**Kick-off: motorless suction pool cleaner**

We are starting a cleaner for in-ground pools that runs on the suction of the pool's own filter pump. The customer is a pool-care brand that sells online. Its buyers open a parcel, connect the head to their hose and expect it to work. Most returns today are heads that broke in transit, stopped turning or could not be opened to clear a blockage.

Volume is 30,000 a year. Factory cost should stay under 25 euros a head.

What it has to do:
- Clean a path at least 270 mm wide.
- Run on about 100 l/min at 10 to 20 kPa of suction, and survive 30 kPa when blocked.
- Swallow leaves, sand and solids up to 10 mm.
- Change heading by itself at least every 2 minutes. Turning against 10 m of hose, which does not twist, takes about 0.5 N m.
- Take a standard 1.5 inch push-on hose cuff, 38.1 mm bore.
- Sink unaided, and drain when lifted out.
- Bear a 100 N pull when lifted, by the hose or by hand.

Duty and surroundings:
- 3 hours a day, 150 days a season. Wearing parts may be replaced each season, by the owner, without tools.
- Chlorinated or salt water to 35 °C, full sun, sand everywhere.
- Nothing hard or sharp may rub the liner on the floor.

Parcel:
- Without its hose, the head fits a carton of 350 x 300 x 230 mm inside and weighs no more than 2 kg dry.
- It survives a 0.8 m drop in that carton.

Layout, materials, processes and suppliers are open. Please bring the main alternatives to the first review, with the numbers that decide between them.

**Design reasoning**

**What the water can give**

The pump offers 100 l/min at 10 kPa, which is 0.00167 m³/s x 10,000 Pa = 17 W. That is plenty for creeping and steering, provided that whatever takes the power also lets a 10 mm pebble by.

A turbine comes to mind first. To pass 10 mm solids its wheel must stand 10 mm clear of its casing. In a chamber 73 mm long and 55 mm wide that leaves a wheel of 53 by 35 mm, less than half of the section, and most of the water runs past it. I choose an arched oscillator that hangs from a cross shaft and is slammed from wall to wall by the flow. At each end of its swing the far edge stands about 13 mm off its wall, so the pebble passes there. The narrowest bore after that is 30 mm, in the hose swivel.

The arch has a 30 mm radius, centred 36.6 mm below the shaft, and is 49 mm long. It swings about 20 degrees between the front and rear walls. Its ends stand 2.5 to 3 mm off the side walls, so that sand does not wedge it. Four loose polyethylene strips slide 2.3 mm to close that gap, and grit can push them back.

The blows also move the head. Polyurethane feet under the pad trail by 35 degrees, so each shake becomes a small step forward. Driven wheels would need a second gear train.

**Turning against the hose**

The hose will not twist, so a gear that turns the swivel turns the head. Driven all the time, the head would only circle. I put teeth on part of a wheel's side instead: arcs of 9 and 14 teeth on a pitch of 40, meshing with a 34-tooth sprocket. They turn the head by about 95 and 148 degrees, and between them it runs straight.

I reckon on 500 swings to and fro a minute. A ratchet with 40 teeth turns the first pinion by one ratchet tooth each time, or 12.5 rpm. One tooth takes 9 degrees. Two would take 18 of the 20, and play takes 3 to 5, so one it is. A roller clutch would need hardened steel in salty, sandy water; plastic face teeth and a stainless pawl do not.

Three spur stages of 3, 3 and 6 give 54 to 1, so the steering wheel turns once in 4.3 minutes. Two equal stages would each need 7.35 to 1, which is 88 teeth against 12. At module 1.25 that wheel is 110 mm across its pitch circle, and on the main axle, 76 mm above the floor, its teeth would pass 1 mm above the chassis deck. The 12-tooth pinions are shifted by 0.3 module, just enough to avoid undercut.

The 0.5 N m at the hose is 0.5 x 40/34 = 0.59 N m at the steering wheel. I size for 1 N m, which puts 25 N on a side tooth at 40 mm radius and asks 1/54 = 0.02 N m of the clutch, before losses. I estimate 0.3 N m from the oscillator at 10 kPa, still to be tested.

The main axle carries at most 47 N, about 34 mm out from the middle, between plugs centred near 60 mm. That is 47 x 26 x 94/120 = 960 N mm on a 6 mm rod, or 45 MPa. Acetal would creep, so the axle is 316 stainless. The drive shaft is the same steel.

**Bearings that live in sand**

A season is 500 x 180 x 150 = 13.5 million cycles. On the 13 mm oscillator sleeve that is about 61 km of sliding. Sealed stainless ball bearings would take a large bite out of 25 euros, and sand would still find them. I use water-lubricated plastic journals and make the wearing part cheap: two grooved nylon bushings that push out of the chamber walls. The sleeve has 0.2 mm of play a side, and soaked nylon takes half of that.

Meshing gears and journals pair unlike materials. Glass-filled PBT goes only into two slow gears, the centre sprocket and the steering wheel, where stiffness matters more than abrasion.

**One frame, one shell, no screws**

All shafts sit in one ABS brace: the suction chamber with a cheek on each side. One mould then fixes every centre distance, and the mechanism can be tried in the open. Hanging the shafts in the outer housing would tie gear mesh to a large shell that warps and gets knocked. Squeeze clips and plugs hold the shafts.

At 30 kPa a strip of the 3 mm side wall, 73 mm long and held at its corners, sees 0.03 x 73²/(2 x 9) = 9 MPa there and half that in the middle, where the bearing hole roughly doubles it. ABS yields near 40 MPa, so it carries that, even with half as much again for the notch at the 0.8 mm inner corners.

The housing is ASA for the sun. The pad is moulded over the ABS chassis, and its lip snaps over the housing's flange with 0.8 mm of overlap. Screws would add inserts, time and a tool. A tab at the rear lets a thumb open the lip.

**A handle that must not float**

The front needs something that rolls off walls, takes the carton's knocks and serves as a handle. A U of 49 mm tube does all three. I have it blow moulded in polyethylene, since injection would need two halves and a weld. Sealed, it would hold about 0.4 l of air and lift 4 N. The whole head weighs only some 2 N under water (1.5 kg at a mean density near 1.15). So the tube floods through its necks, and two 2.5 mm holes let the air out.

With 100 N upward on the bar, the necks carry 5.8 N m at their socket mouths, half each. Over 36 mm of socket that is a couple of about 80 N, and 1.6 MPa in the neck.

**Making and opening it**

At this volume moulds pay, so nearly everything else is injection moulded. Side slides form the brace's shaft seats. The shafts are turned bar, the pawl is stamped strip and the clutch spring is coiled. The leader hose is bought. There are no cables.

The brace takes its bushings, pawl clip, clutch, sleeve, steering wheel and axle, then the oscillator from below, the centre sprocket and the drive shaft from the rear, and the swivel sprocket from above. It is pressed onto the chassis, and the housing, with its bumper, goes down over it until the lip closes. The swivel snaps in from above and the hose follows. For service the owner peels off the pad and chassis together, pulls off the oscillator, pinches the swivel's tabs and draws out the brace.

**Check against the brief**

- Path of 270 mm: covered, as the pad is 305 mm wide and its fins span about 298 mm. The main flow runs between two flaps about 102 mm apart, so how clean the outer strips get is to be tested.
- Carton: met, at 305 x 263 x 192 mm without the hose, in 350 x 300 x 230 mm.
- 2 kg: met on the estimate of 1.5 kg; to be weighed.
- Running on 100 l/min at 10 to 20 kPa: to be tested. 30 kPa blocked: the chamber's side walls hold by the sum above; its roof and the rest are to be tested.
- 10 mm solids: the chamber leaves room for them. The front skirt's tongues hang 7 mm above the floor and must bend, so this is to be tested, and leaves and sand with it.
- New heading every 2 minutes: about 1.1 minutes at worst at 500 swings a minute, and within 2 minutes down to about 270. The swing rate is to be tested.
- 0.5 N m at the hose: to be tested. I estimate that the side teeth jump at 1.2 to 1.8 N m, but near 1 N m at the largest play. That protects the train and leaves little margin over my sizing load.
- Hose cuff: met. The spigot tapers from 38.8 to 38.2 mm, so it stretches the 38.1 mm bore all along, and has a small bead. Its grip at 100 N after the cuff has crept is to be tested.
- Sinking: to be tested, as 2 N is a thin margin. Draining: ten slots of 100 mm² each; time to be tested.
- 100 N lift: the swivel's latch faces see 100/(2 x 8 x 0.65) = 10 MPa, and acetal yields near 60, so they don't crush. Whether the tabs bend inward and let go is to be tested, as is the swivel housing's latch in the collar. The pad's lip is the weak spot, because a pull on the bumper peels it from the front; to be tested, and if it opens, the 0.8 mm overlap must grow or the front needs a latch.
- Season's wear: to be tested. The bushings are a push fit, meant to come out by hand even when the nylon has swollen. The chamber walls take 27 million blows a season with no separate buffers, a part I chose to save. That stays open: if the walls crack or wear through, the brace must get buffers that the owner can replace.
- Chlorine, salt and sun: to be tested, acetal in chlorinated water above all.
- Liner: met. Only polyurethane meets the floor; the lowest hard part, the chassis, is 16.5 mm above it.
- 0.8 m drop: to be tested. The polyethylene bumper and soft pad are there for it.
- 25 euros: not costed; parts, moulds and assembly must be priced before release. Plastic journals, snap joints and the absence of ballast serve it.

design.py (build123d, millimetres) builds the pieces and their assembly, and ends with product, the parts list, where each made piece names the folder of its shop programs. Its other words: bodies: what moves as one, the first standing still; joins: how the copies of a body hold; joints: a tree, each at 0 in the pose drawn; holds_by: the pair that keeps a setting, or hand, or load; flexible: thin and springy; stops: copies that meet at the end of a range; couples: gears, screws, belts and cables; followers: pushed along until they touch; springs: their two ends; order: each copy with the way it comes from, and how far; show: about six seconds of the product at work; pushed: stays until it is moved on; bends: pressed aside as the other moves; limbs: a latch, tab or flap that bends as part of its piece; yearly: how many are made in a year; spec: the ratings, loads, sizes and flows of such a product; tools: tool points with their payload. Part 1 of 2:

FILE: design.py
"""Motorless suction pool cleaner. The pump's suction rocks an oscillator; its blows walk the head on slanted feet
and a ratchet clutch, three spur stages and an interval gear turn the head against its hose from time to time."""
import functools
import math

from build123d import *

CLEANING_WIDTH = 305
DRAFT = 0.6  # degrees, on hidden moulded walls
SLOPE = math.tan(math.radians(DRAFT))
WALL = 3
UP = (0, 0, 1)
SLIT = 2  # beside a tab that springs
LATCH_PLAY = 0.25  # behind a barb, so that it drops in at the worst sizes
PLAY = 0.15  # a side, in journals that water lubricates
PRESS = 0.04  # a side, in push fits

# Outer housing. Each rib is the control line of the skin from the rim to the collar; they go from the front's middle round the +x side.
SKIN_RIBS = [
    [(0, -87, 14), (0, -87, 26), (0, -83, 44), (0, -76, 64), (0, -69, 84), (0, -64, 98), (0, -61, 106), (0, -59, 110), (0, -56, 114), (0, -50, 122), (0, -38, 133), (0, -26, 141), (0, -14, 141)],
    [(28, -87, 14), (28, -87, 26), (28, -83, 44), (27, -76, 64), (26, -69, 84), (25, -64, 98), (24, -61, 106), (23, -59, 110), (23, -56, 114), (22, -50, 122), (21, -38, 133), (15, -25, 141), (4, -13, 141)],
    [(52, -87, 14), (52, -87, 26), (52, -83, 44), (52, -76, 64), (52, -69, 84), (51, -64, 98), (49, -61, 107), (46, -56, 109), (43, -53, 111), (42, -48, 121), (40, -38, 133), (31, -24, 141), (7, -12, 141)],
    [(76, -87, 14), (76, -87, 26), (76, -83, 44), (76, -76, 64), (76, -69, 84), (76, -64, 98), (72, -60, 108), (61, -51, 108), (57, -47, 108), (56, -44, 117), (53, -34, 132), (43, -20, 141), (10, -10, 141)],
    [(99, -87, 14), (99, -87, 26), (100, -83, 44), (101, -76, 64), (101, -69, 84), (100, -64, 97), (92, -58, 104), (71, -41, 106), (65, -37, 106), (63, -34, 115), (59, -26, 132), (48, -15, 141), (12, -7, 141)],
    [(121, -74, 14), (121, -74, 26), (120, -73, 43), (119, -70, 61), (118, -66, 77), (115, -60, 89), (103, -48, 97), (75, -27, 102), (68, -24, 103), (66, -22, 113), (62, -16, 135), (50, -8, 141), (13, -4, 141)],
    [(133, -48, 14), (133, -48, 26), (131, -47, 40), (129, -45, 55), (126, -42, 68), (120, -38, 79), (106, -28, 91), (76, -12, 99), (68, -9, 100), (66, -8, 110), (62, -4, 137), (50, -1, 141), (14, -1, 141)],
    [(141, -10, 14), (141, -10, 26), (139, -10, 37), (136, -9, 48), (132, -8, 58), (125, -6, 69), (108, -1, 82), (76, 7, 93), (68, 9, 94), (66, 9, 105), (62, 9, 138), (50, 7, 141), (14, 2, 141)],
    [(145, 35, 14), (145, 35, 26), (144, 35, 33), (141, 34, 40), (136, 34, 48), (128, 33, 56), (109, 32, 70), (75, 31, 82), (67, 29, 85), (65, 27, 99), (61, 23, 137), (49, 16, 141), (13, 5, 141)],
    [(143, 68, 14), (143, 68, 26), (142, 67, 31), (140, 66, 35), (135, 64, 40), (127, 62, 45), (108, 58, 55), (73, 53, 67), (64, 50, 70), (62, 46, 89), (57, 38, 133), (45, 25, 141), (12, 8, 141)],
    [(133, 83, 14), (133, 83, 25), (132, 82, 29), (130, 81, 32), (126, 79, 35), (119, 77, 38), (101, 75, 43), (68, 70, 49), (58, 66, 54), (55, 60, 81), (50, 49, 128), (38, 31, 141), (10, 10, 141)],
    # the rear
    [(105, 83, 14), (105, 83, 24), (105, 82, 28), (104, 81, 31), (101, 80, 34), (96, 79, 37), (82, 78, 40), (57, 77, 43), (47, 75, 47), (44, 69, 76), (39, 54, 126), (29, 34, 141), (8, 12, 141)],
    [(70, 83, 14), (70, 83, 24), (70, 82, 28), (69, 81, 32), (67, 80, 36), (64, 79, 40), (55, 78, 44), (40, 77, 48), (33, 76, 52), (31, 72, 76), (27, 56, 126), (19, 35, 141), (5, 13, 141)],
    [(35, 83, 14), (35, 83, 24), (35, 82, 29), (34, 81, 34), (33, 80, 39), (32, 79, 44), (28, 78, 49), (20, 77, 54), (17, 76, 59), (16, 72, 79), (14, 56, 126), (10, 35, 141), (3, 14, 141)],
    [(0, 83, 14), (0, 83, 24), (0, 82, 29), (0, 81, 34), (0, 80, 39), (0, 79, 44), (0, 78, 49), (0, 77, 54), (0, 76, 59), (0, 72, 79), (0, 56, 126), (0, 35, 141), (0, 14, 141)],
]
COLLAR_TOP, COLLAR_FOOT, COLLAR_TOP_R, COLLAR_FOOT_R, COLLAR_BORE, COLLAR_BLEND = 155, 130, 25.5, 34.5, 42.7, 1.5
FLANGE_OUT, FLANGE_LEAD, FLANGE_T = 0.9, 0.9, 2.7  # under the pad's lip
VENT_W, VENTS, VENT_PITCH, VENT_L, VENT_Y = 2.5, 9, 4.5, 12, 40.5  # the air leaves the hump through them
GILL_X, GILL_PITCH, GILL_L, GILL_ROWS = 80, 5, 7, ((38, 2), (47, 4), (56, 6))  # slots in the rear of each shoulder; a row: its y, and how many
POST_X, POST_Y, POST_D, POST_PIN, POST_PIN_H = 24, 33.5, 7.8, 4, 7  # four sockets hold the brace down on the chassis; the housing lifts off the whole mechanism

# Chassis with pad
PAD_Z, CHASSIS_Z, DECK_Z, RIM_TOP, RIM_OUT, RIM_EDGE = 14, 16.5, 19, 24, 8.5, 1.2
MOAT, LIP_PLAY, LIP_LEAD = 2, 0.1, 1.3  # the rim stands free of the chassis' edge, and hinges outward on the pad's floor
PEEL_Y, PEEL_W, PEEL_L, PEEL_T = 94, 28, 12, 3  # a thumb on this tab opens the lip
FIN_ROWS, FIN_PITCH, FIN_FRONT, FIN_T, FIN_TIP_T, FIN_W, FIN_SLIT = 11, 15.6, -91.5, 2.8, 2.2, 23.5, 2
FIN_IN, FIN_OUT, FIN_CORNER, FIN_LIFT, FRONT_FIN_END, FRONT_FIN_LIFT = 56.5, 5, 10, 1.5, 100, 3.5
FOOT_SLANT, FOOT_FLARE = 35, 1.2  # the feet behind the outer fins trail; the root that is bent as they leave the tool is eased
TONGUES, TONGUE_PITCH, TONGUE_SLIT, TONGUE_Y, TONGUE_Z = 7, 13.6, 1.2, -92.5, 7
REAR_PANEL_Y, REAR_PANEL_W = 76, 96
FLAP_X, FLAP_T, FLAP_FRONT, FLAP_REAR, FLAP_TOE = 52, 2.4, -92, 84, 1.6
FLAP_TABS, FLAP_TAB_W, FLAP_BARB = (-62, 4, 62), 14, 0.8
KEYS = [(x, y) for x in (-112, -78, -35, 35, 78, 112) for y in (-55, 58)] + [(x, 0) for x in (-120, -78, 78, 120)]  # the pad keys through the chassis
CHASSIS_RIBS, CHASSIS_RIB_IN, CHASSIS_RIB_OUT, CHASSIS_RIB_H = (3, 5, 7, 9), 60.5, 123, 4.6  # over these rows of fins
DRAINS, DRAIN_X, DRAIN_L, DRAIN_W = (2, 4, 6, 8, 10), 95, 18, 6  # behind these rows, outside the flaps: the housing floods, drains and sheds sand through them
GRIP_X, GRIP_Y, GRIP_W = 10, 15, 2  # ribs on the chassis' spigot spring the chamber's walls, so that the blows cross no play

# Bumper, boots and clips: x across, y up the housing's front, z out of it
PORT_X, PORT_Y, PORT_Z, PORT_D, TILT = 76, -71.8, 76, 40, 19.3
PORT_FLAT = PORT_D / 2 + 0.1  # above each port's axis
BUMPER_REACH, BUMPER_BEND, BUMPER_R, BUMPER_WALL, SEAM = 70, 48, 24.5, 2.6, 0.3
LEG = (29, 29, 24.5, 24, 1.9, 2.5, 2.5)  # a section: outward, inward, up, down; fullness of the upper outer quarter, the lower outer one and the inner half
NECK_R, NECK_END, NECK_GROOVE, NECK_TOP, NECK_HOOK, NECK_PLAY = 17, -28, -19, 18, 1.5, 0.25
DIMPLE_AT, DIMPLE_LEAN, DIMPLE_R, DIMPLE_DEPTH, BLEED_D = 73, 35, 3.5, 0.7, 2.5  # degrees round the bend, and forward from the tube's top
BOOT_BASE = (40, 37, 30, 30, 2.3, 2.4, 3.2)
BOOT_RIBS = [(5, (40, 37, 30, 29.5, 2.3, 2.5, 3.2)), (13.5, (37, 35, 28.5, 28.5, 2.1, 2.6, 2.9)), (22.5, (31.8, 31.8, 27.3, 26.8, *LEG[4:]))]
BOOT_CREST, BOOT_VALLEY, BOOT_DEPTH, BOOT_WALL, BOOT_END = 2.6, 1.2, 4.5, 2.9, 25
BOOT_SQUEEZE = 0.35  # against the housing, so that the bumper does not rattle in its clips
SOCKET_D, SOCKET_IN, SOCKET_OUT, SOCKET_TAB, SOCKET_EAR_R, SOCKET_EAR_FLAT = 39.6, -22, 17, 10, 25, 21.5
BARB_R, BARB_ROOT, BARB_END, HOOK_ROOT, HOOK_END = 21.7, 11, -11, -4, -31
LUG_AT, LUG_W, LUG_R = 220, 3.6, 22  # clocks each clip in its port

# Swivel and hose
SWIVEL_NECK, SWIVEL_JOURNAL, SWIVEL_END, SWIVEL_BORE, SWIVEL_TAB = 38.8, 36.6, 35, 30, 9
SPIGOT_START, SPIGOT_TOP, SPIGOT_TAPER = 160, 192, 1 / 50  # takes a 1.5 inch pool hose cuff, and stretches its 38.1 bore over the whole length, by 0.1 to 0.6
SPIGOT_BEAD, SPIGOT_BEAD_Z, SPIGOT_BEAD_W = 0.35, 184, 2.5  # the cuff closes behind it, and stays on when its stretch has crept away
BEARING_RING, BEARING_TOP, BEARING_FOOT = 44, 156.5, 132
CUFF = [(21.3, 167), (21.8, 168), (22.8, 175.5), (23.2, 175.7), (24.2, 183), (24.5, 187), (24.5, 195), (24, 196)]
CUFF_SEAM_AT = 129
HOSE_D, HOSE_ROOT, HOSE_BORE, HOSE_PITCH, HOSE_RIBS, HOSE_BEND, HOSE_LEAN = 44.6, 40.4, 38, 4.65, 20, 215, 124

# The inside, from here on
AXLE_Z, AXLE_D, AXLE_HALF, AXLE_CHAMFER, AXLE_FLOAT = 76, 6, 64, 0.8, 0.4
SWING, ARCH_R, ARCH_DROP, ARCH_HALF, ARCH_WALL = 10, 30, 36.6, 24.5, 3.2
PINCH_FOOT, PINCH_T, PINCH_BEAD = 5, 2.4, 3.8  # the web under the arch by which the owner pulls it off
SEAL_R, SEAL_T, SEAL_IN, SEAL_OUT, SEAL_STOP = 26.6, 2, 3.5, 27.05, PINCH_T / 2
LARGE_SEAL, SMALL_SEAL, SEAL_LIP = (-83, 18), (27, 83), 8  # degrees from the arch's crown
CHAMBER_X, CHAMBER_DRAFT, ROOF_Z, ROOF_PORT = 27.6, 1, 110, 40.8
CHAMBER_Y = (ARCH_R / math.cos(math.radians(CHAMBER_DRAFT)) + ARCH_DROP * math.sin(math.radians(SWING))
             + (AXLE_Z - ARCH_DROP * math.cos(math.radians(SWING)) - DECK_Z) * math.tan(math.radians(CHAMBER_DRAFT)))  # the arch strikes it at the end of its swing
CHEEK_IN, CHEEK_OUT = 56.5, 60.2
CHEEK = [(-39, DECK_Z), (60, DECK_Z), (59, 56), (31, 80), (12, 90), (-15, 90), (-38, 62)]
TIES = [(-1, -36, 56), (-1, -6, 29), (1, -36, 43), (1, 29, 37)]  # side, y, top: ribs between the chamber and its cheeks
TIE_T, GUSSET_X, GUSSET_TOPS = 2.6, 46, (62, 78)  # behind the steering drive the ties run on up the cheek, which keeps the side teeth in mesh
LIMBER_X, LIMBER_W, LIMBER_H = 41, 10, 4  # a notch under each tie lets sand wash through
SLEEVE_D, SLEEVE_FLATS, SLEEVE_BORE, SLEEVE_END, SLEEVE_HEAD, SLEEVE_HEAD_D = 13, 10, 6.8, -42, 33.3, 16.5  # it runs in its bushings and clears the axle
JAW_HALF, JAW_T, JAW_BARB = 8, 2, 0.4
BUSH_D, BUSH_FLAT, BUSH_BORE, BUSH_FLANGE, BUSH_IN, BUSH_FACE, BUSH_OUT = 17.6, 8.1, 13.4, 22, 25.1, 30.15, 31.6  # soaked, the nylon closes its bore by 0.2
CLUTCH_FACE, CLUTCH_R, CLUTCH_FLOAT, CLUTCH_HOOK, CLUTCH_HOOK_W = -31.65, 23.4, 0.7, 0.7, 7  # the spring takes up the float between bushing and plug
DOGS, DOG_IN, DOG_OUT, DOG_W = 4, 9.8, 12.2, 4
SPRING_FOOT, SPRING_L, SPRING_FREE, SPRING_D, SPRING_WIRE = -33.25, 6.3, 12.5, 18.6, 0.8
RATCHET_TEETH, RATCHET_ROOT, RATCHET_TIP = 40, 17.8, 19  # one tooth takes 9 of the swing's 20 degrees; play takes 3 to 5
FACE_IN, FACE_OUT, FACE_H, FACE_LAND, FACE_RAMP = 13, 15.4, 0.7, 0.25, 1.78  # ramps of under 25 degrees
DRUM_MOUTH, DRUM_LEDGE, DRUM_R, DRUM_FLOOR, DRUM_BACK, HUB_END, HUB_D = -36.6, -37.9, 20.8, -43, -45.5, 55.5, 12
PAWL_AT, PAWL_T, PAWL_W, PAWL_X, PAWL_POST_Z, PAWL_PRESS = 210, 0.25, 6, -42.4, 35, 0.2
PAWL_BEND, PAWL_BEND_AT, PAWL_BEND_R, PAWL_FREE = 20, 5.2, 2, 3.5  # free, its tip stands 1.8 inside the ratchet's root
PAWL_ROOT, PAWL_KEY_Y, PAWL_KEY_D, PAWL_CORNER, PAWL_PIN_D = -2.3, 0.6, 2.2, 0.5, 3.6
MODULE, BACKLASH, SHIFT, PINION, WHEEL, STEERING, PINION_W, WHEEL_W, WEB = 1.25, 0.15, 0.3, 12, 36, 72, 8, 7, 2.6
SHAFT_DIP = 31  # degrees that the drive shaft lies below and behind the axle
SHAFT_D, SHAFT_SEAT, SHAFT_FLAT, SHAFT_JOURNAL, SHAFT_PLAY = 8, 7, 2.6, 5, 0.03
SHAFT_STEPS = (-60, -45.1, -37, 36.1, 44, 52)  # end, journal's shoulder, wheel's shoulder, pinion's shoulder, journal's shoulder, end
SIDE_MODULE, SIDE_TEETH, SIDE_ARCS, SWIVEL_TEETH = 2, 40, ((-3, 9), (14, 14)), 34  # an arc: its first tooth from the top, and how many
STEERING_FACE, SIDE_TIP, STEERING_ENDS, SHROUD_D = 36.6, 32.2, (33.6, 55.4), 22.5
SPROCKET_Z, SPROCKET_FOOT, SPROCKET_CATCH, SPROCKET_KEY, KEY_L, KEY_POINT, SPROCKET_NOSE, SWIVEL_GRIP = 112, 106.5, 111, 4, 4, 1.8, 0.8, 98
PLUG_D = 18
CLIP_POST, CLIP_STAND, CLIP_PAD, CLIP_RAISE, CLIP_GAP, CLIP_LEG_T, CLIP_LEG_W, CLIP_BARB, PIN_D = 9, 16, 9, 1, 5, 1.8, 7, 0.8, 6

RATCHET_STEP = 360 / RATCHET_TEETH
DRIVER_LIFT = FACE_H * (FACE_LAND + FACE_RAMP - FACE_IN * math.radians(RATCHET_STEP / 2)) / (FACE_RAMP - FACE_LAND)  # at mid-swing, on the way back
DRIVER_FACE = DRUM_FLOOR + FACE_H + DRIVER_LIFT
NEAR, FAR = MODULE * (PINION + WHEEL) / 2, MODULE * (PINION + STEERING) / 2
CENTRE_DIP = SHAFT_DIP + math.degrees(math.acos(FAR / 2 / NEAR))
AXLE = (0, AXLE_Z)
SHAFT = (FAR * math.cos(math.radians(SHAFT_DIP)), AXLE_Z - FAR * math.sin(math.radians(SHAFT_DIP)))
CENTRE = (NEAR * math.cos(math.radians(CENTRE_DIP)), AXLE_Z - NEAR * math.sin(math.radians(CENTRE_DIP)))
PAWL_ARC = PAWL_BEND_R + PAWL_T / 2
PAWL_FACE = RATCHET_ROOT * math.cos(math.radians(PAWL_AT)) + PAWL_PRESS
PAWL_POST = (PAWL_FACE + PAWL_BEND_R + PAWL_BEND_AT * math.sin(math.radians(PAWL_BEND)) - PAWL_ARC * math.cos(math.radians(PAWL_BEND)), PAWL_POST_Z)
PAWL_TIP = AXLE_Z + RATCHET_ROOT * math.sin(math.radians(PAWL_AT)) - 0.3
PAWL_LEAF = PAWL_TIP - PAWL_POST_Z - PAWL_BEND_AT * math.cos(math.radians(PAWL_BEND)) - PAWL_ARC * math.sin(math.radians(PAWL_BEND))
FRONT = Plane((0, PORT_Y, PORT_Z), x_dir=(1, 0, 0), z_dir=(0, -math.cos(math.radians(TILT)), math.sin(math.radians(TILT))))


def polar(r, angle):
    return r * math.cos(math.radians(angle)), r * math.sin(math.radians(angle))


def across(at, turn=0):
    """The place of a piece on a cross shaft through (y, z): its own z runs along x."""
    return Pos(0, *at) * Plane.YZ.location * Rot(0, 0, turn)


def turned(*profile):
    """The body of a profile (r, z) about Z."""
    with BuildPart() as body:
        with BuildSketch(Plane.XZ):
            Polygon(*profile, align=None)
        revolve(axis=Axis.Z)
    return body.part


def peg(d, z0, z1, slope=SLOPE):
    """A round body that is d across at z0 and narrows toward z1."""
    return turned((0, z0), (d / 2, z0), (d / 2 - slope * abs(z1 - z0), z1), (0, z1))


def tapered(*levels):
    """A block through rectangles (z, x0, x1, y0, y1)."""
    return Solid.make_loft([Wire.make_polygon([(x0, y0, z), (x1, y0, z), (x1, y1, z), (x0, y1, z)]) for z, x0, x1, y0, y1 in levels], ruled=True)


def rib(x0, x1, y0, y1, z0, z1, slope=SLOPE):
    """A block that narrows from z0 toward z1."""
    less = slope * abs(z1 - z0)
    return tapered((z0, x0, x1, y0, y1), (z1, x0 + less, x1 - less, y0 + less, y1 - less))


# The housing's skin
def blend(points, t):
    """The point at t on the cubic B-spline of these control points."""
    k = min(int(t), len(points) - 4)
    t -= k
    weights = ((1 - t) ** 3, 3 * t ** 3 - 6 * t * t + 4, -3 * t ** 3 + 3 * t * t + 3 * t + 1, t ** 3)
    return tuple(sum(w * p[i] for w, p in zip(weights, points[k:k + 4])) / 6 for i in range(3))


@functools.cache
def girdle(v):
    """Control points of the line round the housing at v, from the rear's middle."""
    half = [blend([tuple(2 * a - b for a, b in zip(r[0], r[1])), *r, tuple(2 * a - b for a, b in zip(r[-1], r[-2]))], v) for r in SKIN_RIBS]
    whole = [(-x, y, z) for x, y, z in half[:0:-1]] + half[:-1]
    return whole[-1:] + whole + whole[:2]


def girdle_points(v, inset):
    points = []
    for k in range(4 * (len(SKIN_RIBS) - 1)):
        here, beside, above = (Vector(blend(girdle(v + dv), k / 2 + du)) for du, dv in ((0, 0), (0.001, 0), (0, 0.001)))
        points.append(here - (beside - here).cross(above - here).normalized() * inset)
    return points


def closed(points):
    return Wire([Edge.make_spline(points, periodic=True, parameters=list(range(len(points) + 1)))])


def outline(out, z):
    """The housing's plan, wider by out, at the height z."""
    return closed([Vector(p.X, p.Y, z) for p in girdle_points(0, -out)])


def plan_body(*levels):
    return Solid.make_loft([outline(*level) for level in levels], ruled=True)


@functools.cache
def skin(inset=0):
    steps = 3 * (len(SKIN_RIBS[0]) - 1)
    crown = closed([Vector(p.X, p.Y, SKIN_RIBS[0][-1][2] - inset) for p in girdle_points(steps / 3, inset)])
    return Solid.make_loft([outline(-inset, PAD_Z), *(closed(girdle_points(k / 3, inset)) for k in range(1, steps)), crown])


POSTS = [(x, y) for x in (-POST_X, POST_X) for y in (-POST_Y, POST_Y)]


def flange():
    """Its lower edge is the lead-in for the pad's lip."""
    return plan_body((0.1, DECK_Z - 0.1), (FLANGE_OUT, DECK_Z + FLANGE_LEAD), (FLANGE_OUT - 0.05, DECK_Z + FLANGE_T))


@functools.cache
def housing_outside():
    with BuildPart() as body:
        add(skin())
        add(flange())
        with BuildSketch(Plane.XZ) as collar:
            Polygon((0, COLLAR_FOOT), (COLLAR_FOOT_R, COLLAR_FOOT), (COLLAR_TOP_R, COLLAR_TOP), (0, COLLAR_TOP), align=None)
            fillet(collar.vertices().group_by(Axis.Y)[-1].sort_by(Axis.X)[-1], 0.8)
        revolve(axis=Axis.Z)
        fillet(body.edges(Select.NEW).filter_by(GeomType.BSPLINE).filter_by_position(Axis.Z, COLLAR_FOOT, COLLAR_TOP), COLLAR_BLEND)
    return body.part


@functools.cache
def housing_room():
    lean = (COLLAR_FOOT_R - COLLAR_TOP_R) / (COLLAR_TOP - COLLAR_FOOT)
    with BuildPart() as room:
        add(skin(WALL))
        add(peg(2 * (COLLAR_FOOT_R - WALL * math.hypot(1, lean)), COLLAR_FOOT, COLLAR_TOP - WALL, lean))
        with Locations(*POSTS):
            add(peg(POST_D, ROOF_Z, COLLAR_TOP, -SLOPE).cut(peg(POST_PIN + 2 * PLAY, ROOF_Z, COLLAR_TOP), peg(POST_PIN + 1.4, ROOF_Z, ROOF_Z + 1, 1)), mode=Mode.SUBTRACT)
    return room.part


def bumper_ports():
    """They are drawn along y, and are just high enough for a round clip that stands square to the front; a flat at the top follows the clip, for its upper barb to catch on."""
    rise, flat = WALL * math.sin(math.radians(TILT)), math.cos(math.radians(TILT))
    lug_x, lug_y = polar(LUG_R - LUG_W / 2, LUG_AT)
    with BuildPart() as ports:
        for x, z, wide, high in ((0, 0, PORT_D / 2, PORT_D / 2), (lug_x, lug_y * flat, LUG_W / 2 + 0.2, LUG_W / 2 + 0.2)):
            for out in (-14, 50):
                with BuildSketch(Plane.XZ.offset(out - PORT_Y)):
                    with Locations((PORT_X + x, PORT_Z + z - rise / 2)):
                        Ellipse(wide + SLOPE * out, high * flat + rise / 2 + SLOPE * out)
            loft(ruled=True)
        split(bisect_by=Plane(FRONT.origin, z_dir=FRONT.y_dir).offset(PORT_FLAT), keep=Keep.BOTTOM)
        mirror(about=Plane.YZ)
    return ports.part


def housing_openings():
    with BuildPart() as holes:
        add(peg(COLLAR_BORE, COLLAR_TOP - WALL - 1, COLLAR_TOP + 1, -SLOPE))
        with BuildSketch(Plane.XY.offset(ROOF_Z + 12)):
            with Locations((0, VENT_Y)), GridLocations(VENT_PITCH, 0, VENTS, 1):
                SlotOverall(VENT_L, VENT_W, rotation=90)
        extrude(amount=20, taper=-DRAFT)
        with BuildSketch(Plane.XY.offset(DECK_Z + 20)):
            with Locations(*((side * (GILL_X + k * GILL_PITCH), y) for side in (-1, 1) for y, count in GILL_ROWS for k in range(count))):
                SlotOverall(GILL_L, VENT_W - 0.5, rotation=90)
        extrude(amount=45, taper=-DRAFT)
    return holes.part


def make_housing():
    with BuildPart() as housing:
        add(housing_outside())
        add(housing_room(), mode=Mode.SUBTRACT)
        split(bisect_by=Plane.XY.offset(DECK_Z))
        add(housing_openings(), mode=Mode.SUBTRACT)
        add(bumper_ports(), mode=Mode.SUBTRACT)
    return housing.part


# Support brace: the suction chamber, and a cheek on each side for the shafts
def chamber(more):
    """The chamber's room, wider and higher by more."""
    high = ROOF_Z - WALL + more - DECK_Z
    with BuildPart() as body:
        for up in (0, high):
            with BuildSketch(Plane.XY.offset(DECK_Z + up)):
                RectangleRounded(2 * (CHAMBER_X + more - SLOPE * up), 2 * (CHAMBER_Y + more - math.tan(math.radians(CHAMBER_DRAFT)) * up), 0.8 + 0.7 * more)
        loft(ruled=True)
    return body.part


def keyed(d, flat, z0, z1):
    """A round body with a flat on +x, without draft."""
    with BuildPart() as body:
        with BuildSketch(Plane.XY.offset(z0)):
            Circle(d / 2)
            with Locations((flat, 0)):
                Rectangle(d, d, align=(Align.MIN, Align.CENTER), mode=Mode.SUBTRACT)
        extrude(amount=z1 - z0)
    return body.part


def brace_holes(side):
    """The seats and latch windows in one side of the brace; they widen outward."""
    def seat(at, d, inner, outer):
        return across(at) * peg(d, side * inner, side * outer, -SLOPE)
    near, middle, far = CHAMBER_X - 2, CHEEK_IN - 0.5, CHEEK_OUT + 5
    holes = [across(AXLE, 90) * keyed(BUSH_D, BUSH_FLAT, side * near, side * middle)]
    if side < 0:
        holes += [seat(CENTRE, PIN_D - 0.2, near, middle), seat(PAWL_POST, PAWL_PIN_D, near, middle), seat(SHAFT, SHAFT_JOURNAL + 2 * PLAY, middle, far)]
        holes.append(across((PAWL_FACE, PAWL_POST_Z)) * rib(-1.3, 2.8, 0, PAWL_TIP - PAWL_POST_Z + 1, -middle, -far, -SLOPE))
    for at, post in ((AXLE, PLUG_D), *(((CENTRE, CLIP_POST), (PAWL_POST, CLIP_POST)) if side < 0 else ((SHAFT, CLIP_POST),))):
        holes.append(seat(at, post + 0.1, middle, far))
        leg, half = post / 2 + CLIP_GAP, CLIP_LEG_W / 2 + 0.05
        holes += [across(at, turn) * rib(leg - CLIP_BARB - 0.4, leg + CLIP_LEG_T + 0.2, -half, half, side * middle, side * far, -SLOPE) for turn in (0, 180)]
    return holes


def limbers():
    return [rib(side * LIMBER_X - LIMBER_W / 2, side * LIMBER_X + LIMBER_W / 2, y - 2.5, y + 2.5, DECK_Z, DECK_Z + LIMBER_H, 0.1) for side, y, top in TIES]


def make_brace():
    with BuildPart() as brace:
        add(chamber(WALL))
        with BuildPart(mode=Mode.PRIVATE) as cheek:
            with BuildSketch(Plane.YZ.offset(CHEEK_IN - 1)) as plate:
                Polygon(*CHEEK, align=None)
                fillet(plate.vertices().filter_by(lambda v: v.Y > DECK_Z + 1), 8)
            extrude(amount=6)
            add(rib(CHEEK_IN, CHEEK_OUT, -100, 100, DECK_Z, ROOF_Z), mode=Mode.INTERSECT)
            mirror(about=Plane.YZ)
        add(cheek.part)
        for side, y, top in TIES:
            add(rib(*sorted((side * (CHAMBER_X + 1), side * (CHEEK_IN + 1.5))), y - TIE_T / 2, y + TIE_T / 2, DECK_Z, top))
        for (side, y, top), high in zip(TIES[2:], GUSSET_TOPS):
            levels = [(z, x, TIE_T / 2 - SLOPE * (z - DECK_Z)) for z, x in ((top, GUSSET_X), (high, CHEEK_IN - 1))]
            add(tapered(*((z, x, CHEEK_IN + 1.5, y - half, y + half) for z, x, half in levels)))
        add([chamber(0), *limbers()], mode=Mode.SUBTRACT)
        add(peg(ROOF_PORT, ROOF_Z - WALL - 1, ROOF_Z + 1, -SLOPE), mode=Mode.SUBTRACT)
        with Locations(*POSTS):
            top = ROOF_Z + POST_PIN_H
            add(turned((0, ROOF_Z - 1), (POST_PIN / 2, ROOF_Z - 1), (POST_PIN / 2 - 0.09, top - 0.5), (POST_PIN / 2 - 0.5, top), (0, top)))
        add(brace_holes(-1) + brace_holes(1), mode=Mode.SUBTRACT)
    return brace.part


# Chassis with pad
MOUTH_X, MOUTH_Y = CHAMBER_X - 2.3, CHAMBER_Y - 2.3
FLAP_SLOTS = [(x, y) for x in (-FLAP_X, FLAP_X) for y in FLAP_TABS]


def mouth_and_slots():
    """They widen downward, through chassis and pad."""
    slot = rib(-FLAP_T / 2 - 0.1, FLAP_T / 2 + 0.1, -FLAP_TAB_W / 2 - 0.1, FLAP_TAB_W / 2 + 0.1, DECK_Z + 0.5, PAD_Z - 0.5, -SLOPE)
    with BuildPart() as holes:
        with BuildSketch(Plane.XY.offset(DECK_Z + 6)):
            RectangleRounded(2 * MOUTH_X, 2 * MOUTH_Y, 2)
        extrude(amount=PAD_Z - DECK_Z - 7, taper=-1)
        with Locations(*FLAP_SLOTS):
            add(slot)
    return holes.part


def row_y(row):
    return FIN_FRONT + row * FIN_PITCH


def drains():
    """They widen upward, through pad and chassis."""
    with BuildPart() as holes:
        with BuildSketch(Plane.XY.offset(PAD_Z)):
            with Locations(*((x, row_y(row + 0.5)) for x in (-DRAIN_X, DRAIN_X) for row in DRAINS)):
                SlotOverall(DRAIN_L, DRAIN_W)
        extrude(amount=DECK_Z - PAD_Z + 1, taper=-2)
    return holes.part


def pad_keys():
    return [Pos(x, y) * peg(7, DECK_Z, CHASSIS_Z, 0.5) for x, y in KEYS]


def grip_rib(wall, draft):
    """It stands on +x, against a wall of that draft, and its top leads in."""
    land, top, half = CHASSIS_RIB_H - 1.8, CHASSIS_RIB_H - 0.2, GRIP_W / 2
    return tapered(*((DECK_Z + up, wall - 1.5, wall + out, SLOPE * up - half, half - SLOPE * up)
                     for up, out in ((0, PRESS), (land, PRESS - land * math.tan(math.radians(draft))), (top, -0.9))))


@functools.cache
def make_chassis():
    with BuildPart() as chassis:
        add(plan_body((0, CHASSIS_Z), (-0.1, DECK_Z)))
        top = DECK_Z + CHASSIS_RIB_H
        rim = plan_body((-WALL - 0.5, DECK_Z - 1), (-WALL - 0.7, DECK_Z + 2.5), (-WALL - 1.5, DECK_Z + 4))  # enters the housing
        add(rim.cut(plan_body((-WALL - 2.7, DECK_Z - 1), (-WALL - 2.5, DECK_Z + 4))))
        with BuildSketch(Plane.XY.offset(DECK_Z)):  # enters the chamber
            RectangleRounded(2 * CHAMBER_X - 0.3, 2 * CHAMBER_Y - 0.3, 2)
        extrude(amount=CHASSIS_RIB_H, taper=2)
        chamfer(chassis.edges().group_by(Axis.Z)[-1], 0.6)
        grips = [Pos(0, y) * grip_rib(CHAMBER_X, DRAFT) for y in (-GRIP_Y, GRIP_Y)] + [Pos(x, 0) * Rot(0, 0, 90) * grip_rib(CHAMBER_Y, CHAMBER_DRAFT) for x in (-GRIP_X, GRIP_X)]
        with PolarLocations(0, 2):
            add(grips)
        ribs = [rib(CHASSIS_RIB_IN + 0.5, CHASSIS_RIB_OUT, row_y(row) - 0.9, row_y(row) + 0.9, DECK_Z, top - 0.3) for row in CHASSIS_RIBS]
        ribs.append(rib(CHASSIS_RIB_IN, CHASSIS_RIB_IN + 1.8, -68, 68, DECK_Z, top))  # steadies the brace's cheek
        add(ribs + [r.mirror(Plane.YZ) for r in ribs])
        add([*pad_keys(), mouth_and_slots(), drains()], mode=Mode.SUBTRACT)
    return chassis.part


def fin(x0, x1, y, tip, slant=0, corners=(1, 1)):
    """A fin under the pad, from x0 to x1, down to the height tip."""
    root, lean = CHASSIS_Z - 0.5, math.tan(math.radians(slant))
    with BuildPart() as blade:
        with BuildSketch(Plane.XZ.offset(-y)) as face:
            Polygon((x0, root), (x0 + 0.3, tip), (x1 - 0.3, tip), (x1, root), align=None)
            for k, radius in zip((0, -1), corners):
                fillet(face.vertices().group_by(Axis.Y)[0].filter_by(lambda v: (v.X > (x0 + x1) / 2) == bool(k)).sort_by(Axis.X)[k], radius)
        extrude(amount=15, both=True)
        eased = [(PAD_Z + 0.2, FIN_T / 2, FOOT_FLARE), (PAD_Z - 2 * FOOT_FLARE, FIN_T / 2 - 0.1, 0)] if slant else []
        levels = [(z, y + (PAD_Z - z) * lean, half, flare) for z, half, flare in ((root, FIN_T / 2, 0), *eased, (tip, FIN_TIP_T / 2, 0))]
        add(tapered(*((z, x0 - 1, x1 + 1, middle - half, middle + half + flare) for z, middle, half, flare in levels)), mode=Mode.INTERSECT)
    return blade.part


@functools.cache
def fin_spans(row):
    """From and to of each fin of a row on the +x side."""
    edge = outline(FIN_OUT, 0).positions([k / 2000 for k in range(2000)])
    end = round(max(p.X for p in edge if abs(p.Y - row_y(row)) < 0.5)) if row else FRONT_FIN_END
    count = round((end - FIN_IN) / FIN_W)
    step = (end - FIN_IN + FIN_SLIT) / count
    return [(FIN_IN + k * step, FIN_IN + (k + 1) * step - FIN_SLIT) for k in range(count)]


def fins():
    inner, outer = fin_spans(0)
    blades = [fin(*inner, FIN_FRONT, FRONT_FIN_LIFT), fin(*outer, FIN_FRONT, FRONT_FIN_LIFT, corners=(1, FIN_CORNER / 2))]
    for row in range(1, FIN_ROWS):
        *feet, outer = fin_spans(row)
        blades += [fin(*foot, row_y(row), 0, FOOT_SLANT) for foot in feet] + [fin(*outer, row_y(row), FIN_LIFT, corners=(FIN_CORNER / 2, FIN_CORNER))]
    blades.append(fin((TONGUES * TONGUE_PITCH + TONGUE_SLIT) / 2, FLAP_X - FLAP_T / 2 - 0.2, TONGUE_Y, TONGUE_Z, corners=(0.3, 0.3)))
    blades += [b.mirror(Plane.YZ) for b in blades]
    for k in range(TONGUES):
        x = (k - TONGUES / 2) * TONGUE_PITCH
        blades.append(fin(x + TONGUE_SLIT / 2, x + TONGUE_PITCH - TONGUE_SLIT / 2, TONGUE_Y, TONGUE_Z, corners=(0.3, 0.3)))
    return blades + [fin(-REAR_PANEL_W / 2, REAR_PANEL_W / 2, REAR_PANEL_Y, FIN_LIFT, FOOT_SLANT)]


@functools.cache
def make_pad():
    edge = [(RIM_OUT - 0.2 - RIM_EDGE + dx, RIM_TOP - RIM_EDGE + dz) for dx, dz in (polar(RIM_EDGE, a) for a in (0, 22.5, 45, 67.5, 90))]
    lip = DECK_Z + FLANGE_T + 0.05
    with BuildPart() as pad:
        add(plan_body((RIM_OUT - 2.5, PAD_Z), (RIM_OUT - 0.1, PAD_Z + 1.5), (RIM_OUT, DECK_Z + 1), *edge))
        add(plan_body((MOAT - 0.1, CHASSIS_Z), (MOAT, lip), (LIP_PLAY, lip + 0.05), (LIP_PLAY + 0.05, RIM_TOP - LIP_LEAD), (LIP_PLAY + 0.6 * (LIP_LEAD + 1), RIM_TOP + 1)), mode=Mode.SUBTRACT)
        with BuildSketch(Plane.XY.offset(DECK_Z + 1 - PEEL_T)):
            with Locations((0, PEEL_Y)):
                RectangleRounded(PEEL_W, PEEL_L, 3)
        extrude(amount=PEEL_T + 0.5, taper=-1)
        add(fins() + pad_keys())
        add([mouth_and_slots(), drains()], mode=Mode.SUBTRACT)
    return pad.part


def make_flap(side):
    """A seal flap closes one side of the channel under the mouth; its toe points outward."""
    half, catch = FLAP_TAB_W / 2, DECK_Z + 0.05
    with BuildPart() as flap:
        with BuildSketch(Plane.YZ.offset(-FLAP_T / 2)):
            Polygon((FLAP_FRONT, PAD_Z), (FLAP_FRONT, 9), (FLAP_FRONT + 8, FIN_LIFT), (FLAP_REAR, FIN_LIFT), (FLAP_REAR, PAD_Z), align=None)
            with Locations(*((y, 0) for y in FLAP_TABS)):
                tab = [(half, PAD_Z - 1), (half, catch), (half + FLAP_BARB, catch), (half + FLAP_BARB, catch + 0.8), (half - 1.5, catch + 4)]
                Polygon(*tab, *((-y, z) for y, z in tab[::-1]), align=None)
        extrude(amount=FLAP_T)
        with BuildSketch(Plane.YZ.offset(FLAP_T / 2)):
            with Locations((FLAP_FRONT + 10, FIN_LIFT + 0.2)):
                Rectangle(FLAP_REAR - FLAP_FRONT - 11, 3.5, align=(Align.MIN, Align.MIN))
        extrude(amount=FLAP_TOE, taper=20)
        if side < 0:
            mirror(about=Plane.YZ, mode=Mode.REPLACE)
    return flap.part


def make_right_flap():
    return make_flap(-1)


def make_left_flap():
    return make_flap(1)


# Bumper
def egg(section, less=0):
    """Points round a section of the bumper or a boot, from its outer side over the top."""
    outward, inward, up, down, upper, lower, inner = section
    points = []
    for k in range(24):
        c, s = polar(1, 15 * k)
        power = inner if c < 0 else upper if s > 0 else lower
        r = (abs(c) ** power + abs(s) ** power) ** (-1 / power)
        points.append((r * c * ((outward if c > 0 else inward) - less), r * s * ((up if s > 0 else down) - less)))
    return points


def tube_section(plane, section, less):
    """Outside, the mould's seam stands on both sides."""
    points = [plane.from_local_coords(p) for p in egg(section, less)]
    if less:
        return closed(points)
    edges, up = [], plane.y_dir * SEAM * 1.5
    for half, way in ((points[:13], 1), (points[12:] + points[:1], -1)):
        start, end, out = half[0], half[-1], plane.x_dir * SEAM * way
        edges += [Edge.make_line(start + out, start + up * way), Edge.make_spline([start + up * way, *half[1:-1], end + up * way], parameters=list(range(13))), Edge.make_line(end + up * way, end - out)]
    return Wire(edges)


def neck_r(z):
    return NECK_R - SLOPE * (SOCKET_OUT - z)


def dimples():
    """Each stands on the tube's skin, with z outward."""
    (c, s), (up, out) = polar(1, DIMPLE_AT), polar(1, DIMPLE_LEAN)
    places = []
    for side in (-1, 1):
        centre, way = Vector(side * (PORT_X - BUMPER_BEND * (1 - c)), 0, BUMPER_REACH - BUMPER_BEND * (1 - s)), Vector(side * c * out, up, s * out)
        places.append(Plane(centre + way * BUMPER_R, z_dir=way))
    return places


@functools.cache
def bumper_body(less=0):
    """The U with its two necks, whose grooves have a square flank; less gives the room inside."""
    straight, bend_z = PORT_X - BUMPER_BEND, BUMPER_REACH - BUMPER_BEND
    round_section = (BUMPER_R,) * 4 + (2,) * 3
    places = [(PORT_X, bend_z - k * 10, 0) for k in range(6, 0, -1)]
    places += [(straight + polar(BUMPER_BEND, a)[0], bend_z + polar(BUMPER_BEND, a)[1], a) for a in (11.25 * k for k in range(9))]
    places += [(straight * k / 3, BUMPER_REACH, 90) for k in (2, 1)]
    places += [(0, BUMPER_REACH, 90)] + [(-x, z, 180 - a) for x, z, a in places[::-1]]
    sections = []
    for x, z, angle in places:
        share, (c, s) = polar(1, angle)[1] ** 2, polar(1, angle)
        sections.append(tube_section(Plane((x, 0, z), x_dir=(c, 0, s), z_dir=(-s, 0, c)), [a + (b - a) * share for a, b in zip(LEG, round_section)], less))
    floor, far = neck_r(NECK_GROOVE) - NECK_HOOK - 0.2, NECK_END - 20
    with BuildPart() as waste:
        with BuildSketch(Plane.XZ):
            Polygon((floor, far), (40, far), (40, NECK_TOP + 12), (NECK_R + 1, NECK_TOP), (NECK_R, SOCKET_OUT), (neck_r(NECK_GROOVE + 6), NECK_GROOVE + 6), (floor, NECK_GROOVE + 3.5), (floor, NECK_GROOVE),
                    (neck_r(NECK_GROOVE), NECK_GROOVE - 0.05), (neck_r(NECK_END + 5), NECK_END + 5), (floor, NECK_END), align=None)
            if less:
                offset(amount=less)
        revolve(axis=Axis.Z)
    with BuildPart() as body:
        add(Solid.make_loft(sections))
        with Locations((-PORT_X, 0), (PORT_X, 0)):
            add(waste.part, mode=Mode.SUBTRACT)
        with Locations(*(place.offset(DIMPLE_R - DIMPLE_DEPTH).origin for place in dimples())):
            Sphere(DIMPLE_R + less, mode=Mode.SUBTRACT)
    return body.part


def make_bumper():
    """It floods through its necks, and its air leaves by a hole drilled in each dimple."""
    with BuildPart() as bumper:
        add(bumper_body())
        add(bumper_body(BUMPER_WALL), mode=Mode.SUBTRACT)
        split(bisect_by=Plane.XY.offset(NECK_END + 0.5))
        with Locations(*dimples()):
            Cylinder(BLEED_D / 2, 4 * BUMPER_WALL, mode=Mode.SUBTRACT)
    return bumper.part


def boot_body(less=0):
    """A bellows of three ribs that covers the clip and seals nothing; its last fold lies behind the bumper's shoulder, which keeps it on; less gives the room inside."""
    levels = [(-14 - less, BOOT_BASE, 4), (1.5, BOOT_BASE, 0), (2.5, BOOT_BASE, 0 if less else 1.5)]
    for (z, section), after in zip(BOOT_RIBS, BOOT_RIBS[1:] + [None]):
        levels += [(z - BOOT_CREST / 2, section, 0), (z + BOOT_CREST / 2, section, 0)]
        if after:
            middle, between = (z + after[0]) / 2, [(a + b) / 2 for a, b in zip(section, after[1])]
            levels += [(middle - BOOT_VALLEY / 2, between, BOOT_DEPTH), (middle + BOOT_VALLEY / 2, between, BOOT_DEPTH)]
    levels.append((BOOT_END + less, BOOT_RIBS[-1][1], 0.3 if less else 1.4))
    return Solid.make_loft([closed([Vector(x, y, z) for x, y in egg(section, deep + less)]) for z, section, deep in levels], ruled=True)


def boot_seat():
    """The housing, as the boot on the +x side meets it."""
    return skin().moved((FRONT.location * Pos(PORT_X, 0, BOOT_SQUEEZE)).inverse())


@functools.cache
def make_left_boot():
    with BuildPart() as boot:
        add(boot_body())
        add(boot_body(BOOT_WALL), mode=Mode.SUBTRACT)
        add(boot_seat(), mode=Mode.SUBTRACT)
    return boot.part


def make_right_boot():
    with BuildPart() as boot:
        add(mirror(make_left_boot(), Plane.YZ, mode=Mode.PRIVATE))
    return boot.part


SOCKET_PART, HOOK_CATCH = 2.5, NECK_GROOVE + 0.05  # the boots draw the necks back against the hooks
SOCKET_CATCHES = ((0, -WALL - LATCH_PLAY - 0.35), (180, -WALL - LATCH_PLAY - 0.05))  # above and below; the housing's front falls back toward its top


def socket_r(z):
    return neck_r(z) + NECK_PLAY


def socket_bore():
    """From the hooks to the mouth."""
    return turned((0, HOOK_CATCH), (socket_r(HOOK_CATCH), HOOK_CATCH), (socket_r(SOCKET_OUT - 1), SOCKET_OUT - 1), (socket_r(SOCKET_OUT) + 0.6, SOCKET_OUT), (0, SOCKET_OUT))


def barb_windows():
    """Above and below, round the tabs that latch in the housing."""
    half = SOCKET_TAB / 2 + SLIT
    return [Rot(0, 0, turn) * Rot(-90, 0, 0) * rib(-half, half, -BARB_ROOT, SLIT - BARB_END, 14, 50, -SLOPE) for turn, catch in SOCKET_CATCHES]


@functools.cache
def make_left_bumper_clip():
    """A long socket takes the bumper's moment. Its upper and lower tabs latch inside the housing, and the neck then backs them so that they cannot let go.
    The two side tabs hook into the neck's groove, and end past the neck, where thumbs can spread them."""
    outer, half, inner, hook = SOCKET_D / 2, SOCKET_TAB / 2, socket_r(HOOK_CATCH), neck_r(NECK_GROOVE) - NECK_HOOK
    with BuildPart() as clip:
        add(turned((0, SOCKET_IN), (outer - 1, SOCKET_IN), (outer - 0.4, SOCKET_IN + 1), (outer, SOCKET_PART), (outer - 0.2, SOCKET_OUT), (0, SOCKET_OUT)))
        with BuildPart():  # four ears bear on the housing
            add(turned((outer - 1, 0.05), (SOCKET_EAR_R, 0.05), (SOCKET_EAR_R, SOCKET_PART), (outer - 1, SOCKET_PART)))
            Box(2 * SOCKET_EAR_FLAT, 60, 20, mode=Mode.INTERSECT)
            Box(2 * half + 7, 60, 20, mode=Mode.SUBTRACT)
            Box(60, 2 * half + 7, 20, mode=Mode.SUBTRACT)
        add([*barb_windows(), rib(-30, 30, -half - SLIT, half + SLIT, HOOK_ROOT, HOOK_END, -SLOPE)], mode=Mode.SUBTRACT)
        for turn, catch in SOCKET_CATCHES:
            tab = turned((hook, BARB_ROOT + 1), (outer - 0.2, BARB_ROOT + 1), (outer - 0.2, catch), (BARB_R, catch), (BARB_R - 0.05, catch - 0.6), (outer - 0.5, BARB_END), (hook, BARB_END))
            add(tab & rib(-half, half, 0, 30, -20, 20, 0), rotation=(0, 0, turn))
        sides = rib(-30, 30, -half, half, HOOK_ROOT, HOOK_END)
        add(turned((hook, HOOK_ROOT), (outer - 0.3, HOOK_ROOT), (inner + 1.9, HOOK_CATCH), (inner + 1.7, HOOK_END), (hook, HOOK_END)) & sides)
        add([socket_bore(), peg(2 * inner, HOOK_CATCH, HOOK_END, -SLOPE)], mode=Mode.SUBTRACT)
        add(turned((inner + 0.5, HOOK_CATCH), (hook, HOOK_CATCH), (hook + 0.05, HOOK_CATCH + 0.7), (inner + 0.5, HOOK_CATCH + 5.5)) & sides)
        with Locations(polar(LUG_R - LUG_W / 2, LUG_AT)):
            add(peg(LUG_W, 0.5, -2.5))
    return clip.part


def make_right_bumper_clip():
    with BuildPart() as clip:
        add(mirror(make_left_bumper_clip(), Plane.YZ, mode=Mode.PRIVATE))
    return clip.part


# Oscillator: z along the axle, y up
def arch_outline(corners, z):
    """A section through corners (radius, degrees from the crown), clockwise, with its draft at z."""
    def at(r, a):
        x, y = polar(r, 90 - a)
        return Vector(x, y - ARCH_DROP, z)
    less, edges, ends = SLOPE * z, [], []
    for k in range(0, len(corners), 2):
        (before, _), (r, a0), (_, a1), (after, _) = (corners[(k + i) % len(corners)] for i in (-1, 0, 1, 2))
        a0, a1 = a0 + math.copysign(math.degrees(less / r), r - before), a1 + math.copysign(math.degrees(less / r), after - r)
        r -= math.copysign(less, a1 - a0)
        ends.append([at(r, a) for a in (a0, (a0 + a1) / 2, a1)])
    for arc, after in zip(ends, ends[1:] + ends[:1]):
        edges += [Edge.make_three_point_arc(*arc), Edge.make_line(arc[-1], after[0])]
    return Wire(edges)

def make_oscillator():
    """An arch with two tracks on its hollow side, whose lips keep the seals; a web between them stops the seals, and has a bead for the fingers."""
    inside, track, flat = ARCH_R - ARCH_WALL, SEAL_R - SEAL_T - 0.2, SLEEVE_FLATS / 2
    lip, corners, start = track - 2.4, [(ARCH_R, -90), (ARCH_R, 90)], 90
    for a0, a1 in ((SMALL_SEAL[1] + 1, SMALL_SEAL[0] - 1), (LARGE_SEAL[1] + 1, LARGE_SEAL[0] - 1)):
        corners += [(lip, start), (lip, a0 - SEAL_LIP), (track, a0 - SEAL_LIP), (track, a0), (inside, a0), (inside, a1), (track, a1), (track, a1 + SEAL_LIP)]
        start = a1 + SEAL_LIP
    corners += [(lip, start), (lip, -90)]
    with BuildPart() as oscillator:
        add(Solid.make_loft([arch_outline(corners, z) for z in (0, ARCH_HALF)], ruled=True))
        extrude(Face(arch_outline([(inside + 1, -87), (inside + 1, 87), (track - 0.5, 87), (track - 0.5, -87)], 0)), amount=SEAL_STOP, dir=UP)
        with BuildSketch():
            with Locations((0, -ARCH_DROP)):
                Circle(track)
            with Locations((0, PINCH_FOOT - ARCH_DROP)):
                Rectangle(2 * ARCH_R, ARCH_R, align=(Align.CENTER, Align.MIN), mode=Mode.INTERSECT)
        extrude(amount=PINCH_T / 2)
        with BuildSketch():
            with Locations((0, PINCH_FOOT - ARCH_DROP + 0.5)):
                SlotOverall(ARCH_R, 3)
        extrude(amount=PINCH_BEAD / 2, taper=5)
        with BuildSketch():  # the jaws snap over the sleeve's flats; their ramps let go when the owner pulls
            shoulder = math.sqrt(SLEEVE_D ** 2 - SLEEVE_FLATS ** 2) / 2
            root = ARCH_R - ARCH_DROP - 2
            Polygon((flat, root), (flat + JAW_T + 0.4, root), (flat + JAW_T - 0.4, shoulder + 4.5), (flat + 0.6, shoulder + 4.5), (flat - JAW_BARB, shoulder + 1.6), (flat - JAW_BARB, shoulder + 0.7), (flat, shoulder + 0.05), align=None)
            mirror(about=Plane.YZ)
        extrude(amount=JAW_HALF, taper=DRAFT)
        mirror(about=Plane.XY)
    return oscillator.part


def make_seal(span):
    """A curved strip about Z, its middle on +x, with a raised bar for the thumb."""
    half, inner = (SEAL_OUT - SEAL_IN) / 2, SEAL_R - SEAL_T
    with BuildPart() as seal:
        for angle, profile in ((span, [(inner, 0.1 - half), (SEAL_R, -half), (SEAL_R, half), (inner, half - 0.1)]),
                               (span - 26, [(inner + 0.5, -1), (inner + 0.5, 1), (inner - 3, 0.7), (inner - 3, -0.7)])):
            with BuildSketch(Plane.XZ.rotated((0, 0, -angle / 2))):
                Polygon(*profile, align=None)
            revolve(axis=Axis.Z, revolution_arc=angle)
    return seal.part


def make_large_seal():
    return make_seal(LARGE_SEAL[1] - LARGE_SEAL[0])


def make_small_seal():
    return make_seal(SMALL_SEAL[1] - SMALL_SEAL[0])


def flatted(z0, z1, more=0, taper=0):
    """The sleeve's section from z0 to z1."""
    with BuildPart() as body:
        with BuildSketch(Plane.XY.offset(z0)):
            Circle(SLEEVE_D / 2 + more)
            Rectangle(SLEEVE_FLATS + 2 * more, 20, mode=Mode.INTERSECT)
        extrude(amount=z1 - z0, taper=taper)
    return body.part


AXLE_BORE = AXLE_D + 2 * PLAY


def bore_to(d, waist, end):
    """A drafted bore from its waist to a mouth with a lead-in."""
    r, way = d / 2 + SLOPE * abs(end - waist), math.copysign(1, end - waist)
    return turned((0, waist), (d / 2, waist), (r, end - way * 0.5), (r + 0.4, end), (0, end))


def sleeve_bores():
    return [bore_to(SLEEVE_BORE, SLEEVE_END / 2, end) for end in (SLEEVE_END, SLEEVE_HEAD)]


def make_sleeve():
    """Round in its two bushings, with flats for the oscillator's jaws and for the clutch's hub."""
    r, neck = SLEEVE_D / 2, BUSH_OUT + 0.25
    with BuildPart() as sleeve:
        add(turned((0, SLEEVE_END), (r - 0.8, SLEEVE_END), (r, SLEEVE_END + 1), (r, neck), (SLEEVE_HEAD_D / 2, neck), (SLEEVE_HEAD_D / 2, SLEEVE_HEAD), (0, SLEEVE_HEAD)))
        with BuildSketch(Plane.XZ):
            flat, shoulder = SLEEVE_FLATS / 2, 1 - BUSH_OUT
            Polygon((flat, -JAW_HALF - 0.3), (r + 1, -JAW_HALF - 1.3), (r + 1, JAW_HALF + 1.3), (flat, JAW_HALF + 0.3), align=None)
            Polygon((flat - 0.3, SLEEVE_END), (r + 1, SLEEVE_END), (r + 1, shoulder + 1), (flat, shoulder), (flat, SLEEVE_END + 1), align=None)
            mirror(about=Plane.YZ)
        extrude(amount=r, both=True, mode=Mode.SUBTRACT)
        add(sleeve_bores(), mode=Mode.SUBTRACT)
    return sleeve.part


def bushing_bore():
    """With three grooves that clear grit."""
    with BuildPart() as bore:
        add(bore_to(BUSH_BORE, BUSH_IN + 0.5, BUSH_OUT))
        add(bore_to(BUSH_BORE, BUSH_IN + 0.5, BUSH_IN - 0.1))
        with PolarLocations(0, 3, start_angle=60):
            add(rib(BUSH_BORE / 2 - 1, BUSH_BORE / 2 + 0.7, -0.8, 0.8, BUSH_OUT, BUSH_IN))
    return bore.part


def make_bushing():
    """The wear part of each main bearing: it is pushed into the chamber's wall, and a flat keeps it from turning."""
    r = BUSH_D / 2 + PRESS
    with BuildPart() as bushing:
        add(keyed(2 * r, BUSH_FLAT + PRESS, BUSH_IN, BUSH_FACE))
        chamfer(bushing.edges().group_by(Axis.Z)[0], 0.4)
        with BuildSketch(Plane.XY.offset(BUSH_FACE)):
            Circle(BUSH_FLANGE / 2)
        extrude(amount=BUSH_OUT - BUSH_FACE)
        add(bushing_bore(), mode=Mode.SUBTRACT)
    return bushing.part


# Clutch: the hub on the sleeve rocks a sprung driver, which pushes the drum's face teeth on one stroke and rides over them on the other
SPRING_PILOT, DOG_END, HUB_CATCH = SPRING_D / 2 - SPRING_WIRE - 0.3, DRUM_FLOOR + 0.8, DRUM_LEDGE - CLUTCH_FLOAT
HUB_LEG = DRUM_R + 0.5


def hub_holes():
    """The bore with its flats, and a window over each hook."""
    half = CLUTCH_HOOK_W / 2 + 0.6
    windows = [Rot(0, 0, turn) * rib(HUB_LEG - 3, HUB_LEG, -half, half, HUB_CATCH, CLUTCH_FACE, -SLOPE) for turn in (0, 180)]
    return [flatted(SLEEVE_END, CLUTCH_FACE, 0.05, -DRAFT), flatted(CLUTCH_FACE - 0.8, CLUTCH_FACE, 0.1, -35), *windows]


def make_hub():
    """Its dogs turn the driver near the radius of the teeth. Two hooks reach over the drum's ledge and keep the clutch together, spring and all, until it is fitted."""
    half, hook = CLUTCH_HOOK_W / 2, DRUM_R - CLUTCH_HOOK
    with BuildPart() as hub:
        add(peg(2 * CLUTCH_R, CLUTCH_FACE, SPRING_FOOT))
        add(peg(2 * SPRING_PILOT, SPRING_FOOT, SLEEVE_END))
        with PolarLocations(0, DOGS, start_angle=180 / DOGS):
            add(tapered(*((z, DOG_IN + less, DOG_OUT - less, less - DOG_W / 2, DOG_W / 2 - less) for z, less in ((SPRING_FOOT, 0), (DOG_END + 0.4, 0.09), (DOG_END, 0.4)))))
        with PolarLocations(0, 2):
            add(tapered((SPRING_FOOT, hook, HUB_LEG + 1.4, -half, half), (HUB_CATCH - 0.5, hook + 0.05, HUB_LEG + 1.3, 0.1 - half, half - 0.1), (HUB_CATCH - 2.4, HUB_LEG - 0.1, HUB_LEG + 1.25, 0.15 - half, half - 0.15)))
        add(hub_holes(), mode=Mode.SUBTRACT)
    return hub.part


def face_teeth(z, way):
    """A ring of ramps that stand on z, up (1) or down (-1); their steep sides are radial."""
    with BuildPart() as teeth:
        with BuildSketch(Plane.YZ.offset(FACE_IN), mode=Mode.PRIVATE) as ramp:
            Polygon(*((-way * y, z + way * h) for y, h in ((0, -0.5), (0, FACE_H), (FACE_LAND, FACE_H), (FACE_RAMP, 0), (FACE_RAMP, -0.5))), align=None)
        tooth = extrude(ramp.sketch, amount=FACE_OUT - FACE_IN, dir=(1, 0, 0), mode=Mode.PRIVATE)
        with PolarLocations(0, RATCHET_TEETH):
            add(tooth)
    return teeth.part


def make_driver():
    """Its teeth lie half a pitch from the pawl's, so that the pawl drops in before one end of the swing and the driver before the other."""
    seat = SPRING_FOOT - SPRING_L
    with BuildPart() as driver:
        with BuildSketch(Plane.XY.offset(DRIVER_FACE)):
            Circle(FACE_OUT + 0.2)
            Circle(SPRING_PILOT + 0.15, mode=Mode.SUBTRACT)
            with PolarLocations((DOG_IN + DOG_OUT) / 2, DOGS, start_angle=180 / DOGS):
                Rectangle(DOG_OUT - DOG_IN + 0.6, DOG_W + 0.05, mode=Mode.SUBTRACT)
        extrude(amount=seat - DRIVER_FACE)
        add(face_teeth(DRIVER_FACE, -1), rotation=(0, 0, RATCHET_STEP / 2))
    return driver.part


def make_spring():
    with BuildPart() as spring:
        with BuildSketch():
            Circle(SPRING_D / 2)
            Circle(SPRING_D / 2 - SPRING_WIRE, mode=Mode.SUBTRACT)
        extrude(amount=SPRING_L)
    return spring.part


def spur(teeth, z, shift, module=MODULE, backlash=BACKLASH, less=0, nose=0):
    """The face of a 20 degree involute gear at the height z, with a tooth on +x; each tip is fully rounded over nose."""
    pressure, r = math.radians(20), module * teeth / 2
    base, root, tip = r * math.cos(pressure), r - (1.25 - shift) * module - less, r + (1 + shift) * module - less

    def half(at):
        angle = math.acos(min(base / at, 1))
        return math.degrees((module * (math.pi / 2 + 2 * shift * math.tan(pressure)) - backlash - 2.6 * less) / (2 * r) + math.tan(pressure) - pressure - math.tan(angle) + angle)

    def point(at, angle):
        return Vector(*polar(at, angle), z)
    start = max(base, root)
    radii, edges = [start + (tip - nose - start) * k / 4 for k in range(5)], []
    for k in range(teeth):
        a, after = 360 * k / teeth, 360 * (k + 1) / teeth
        for way in (-1, 1):
            edges.append(Edge.make_spline([point(at, a + way * half(at)) for at in radii]))
            if start > root:
                edges.append(Edge.make_line(point(root, a + way * half(start)), point(start, a + way * half(start))))
        edges.append(Edge.make_three_point_arc(*(point(tip - nose * abs(way), a + way * half(tip - nose)) for way in (-1, 0, 1))))
        edges.append(Edge.make_three_point_arc(*(point(root, angle) for angle in (a + half(start), (a + after) / 2, after - half(start)))))
    return Face(Wire(edges))


def toothed(teeth, shift, width, z, way):
    """A gear from z, up (1) or down (-1), with draft."""
    return Solid.make_loft([spur(teeth, z + way * up, shift, less=SLOPE * (up - width / 2)).outer_wire() for up in (0, width)], ruled=True)


def meshing(turn, teeth, at, other_teeth, other_at):
    """How far a gear is turned that meshes with one turned by turn."""
    line = math.degrees(math.atan2(other_at[1] - at[1], other_at[0] - at[0]))
    return line + 180 + (180 - teeth * (turn - line)) / other_teeth


SHAFT_TURN = meshing(0, STEERING, AXLE, PINION, SHAFT)
CENTRE_TURN = meshing(SHAFT_TURN, WHEEL, SHAFT, PINION, CENTRE)
DRUM_TURN = meshing(CENTRE_TURN, WHEEL, CENTRE, PINION, AXLE)
SWIVEL_TURN = 180 / SWIVEL_TEETH


def drum_bores():
    """The cup for the driver, and the journal."""
    return [bore_to(2 * FACE_OUT + 1.5, DRUM_FLOOR, DRUM_MOUTH), bore_to(AXLE_BORE, -HUB_END, DRUM_FLOOR)]
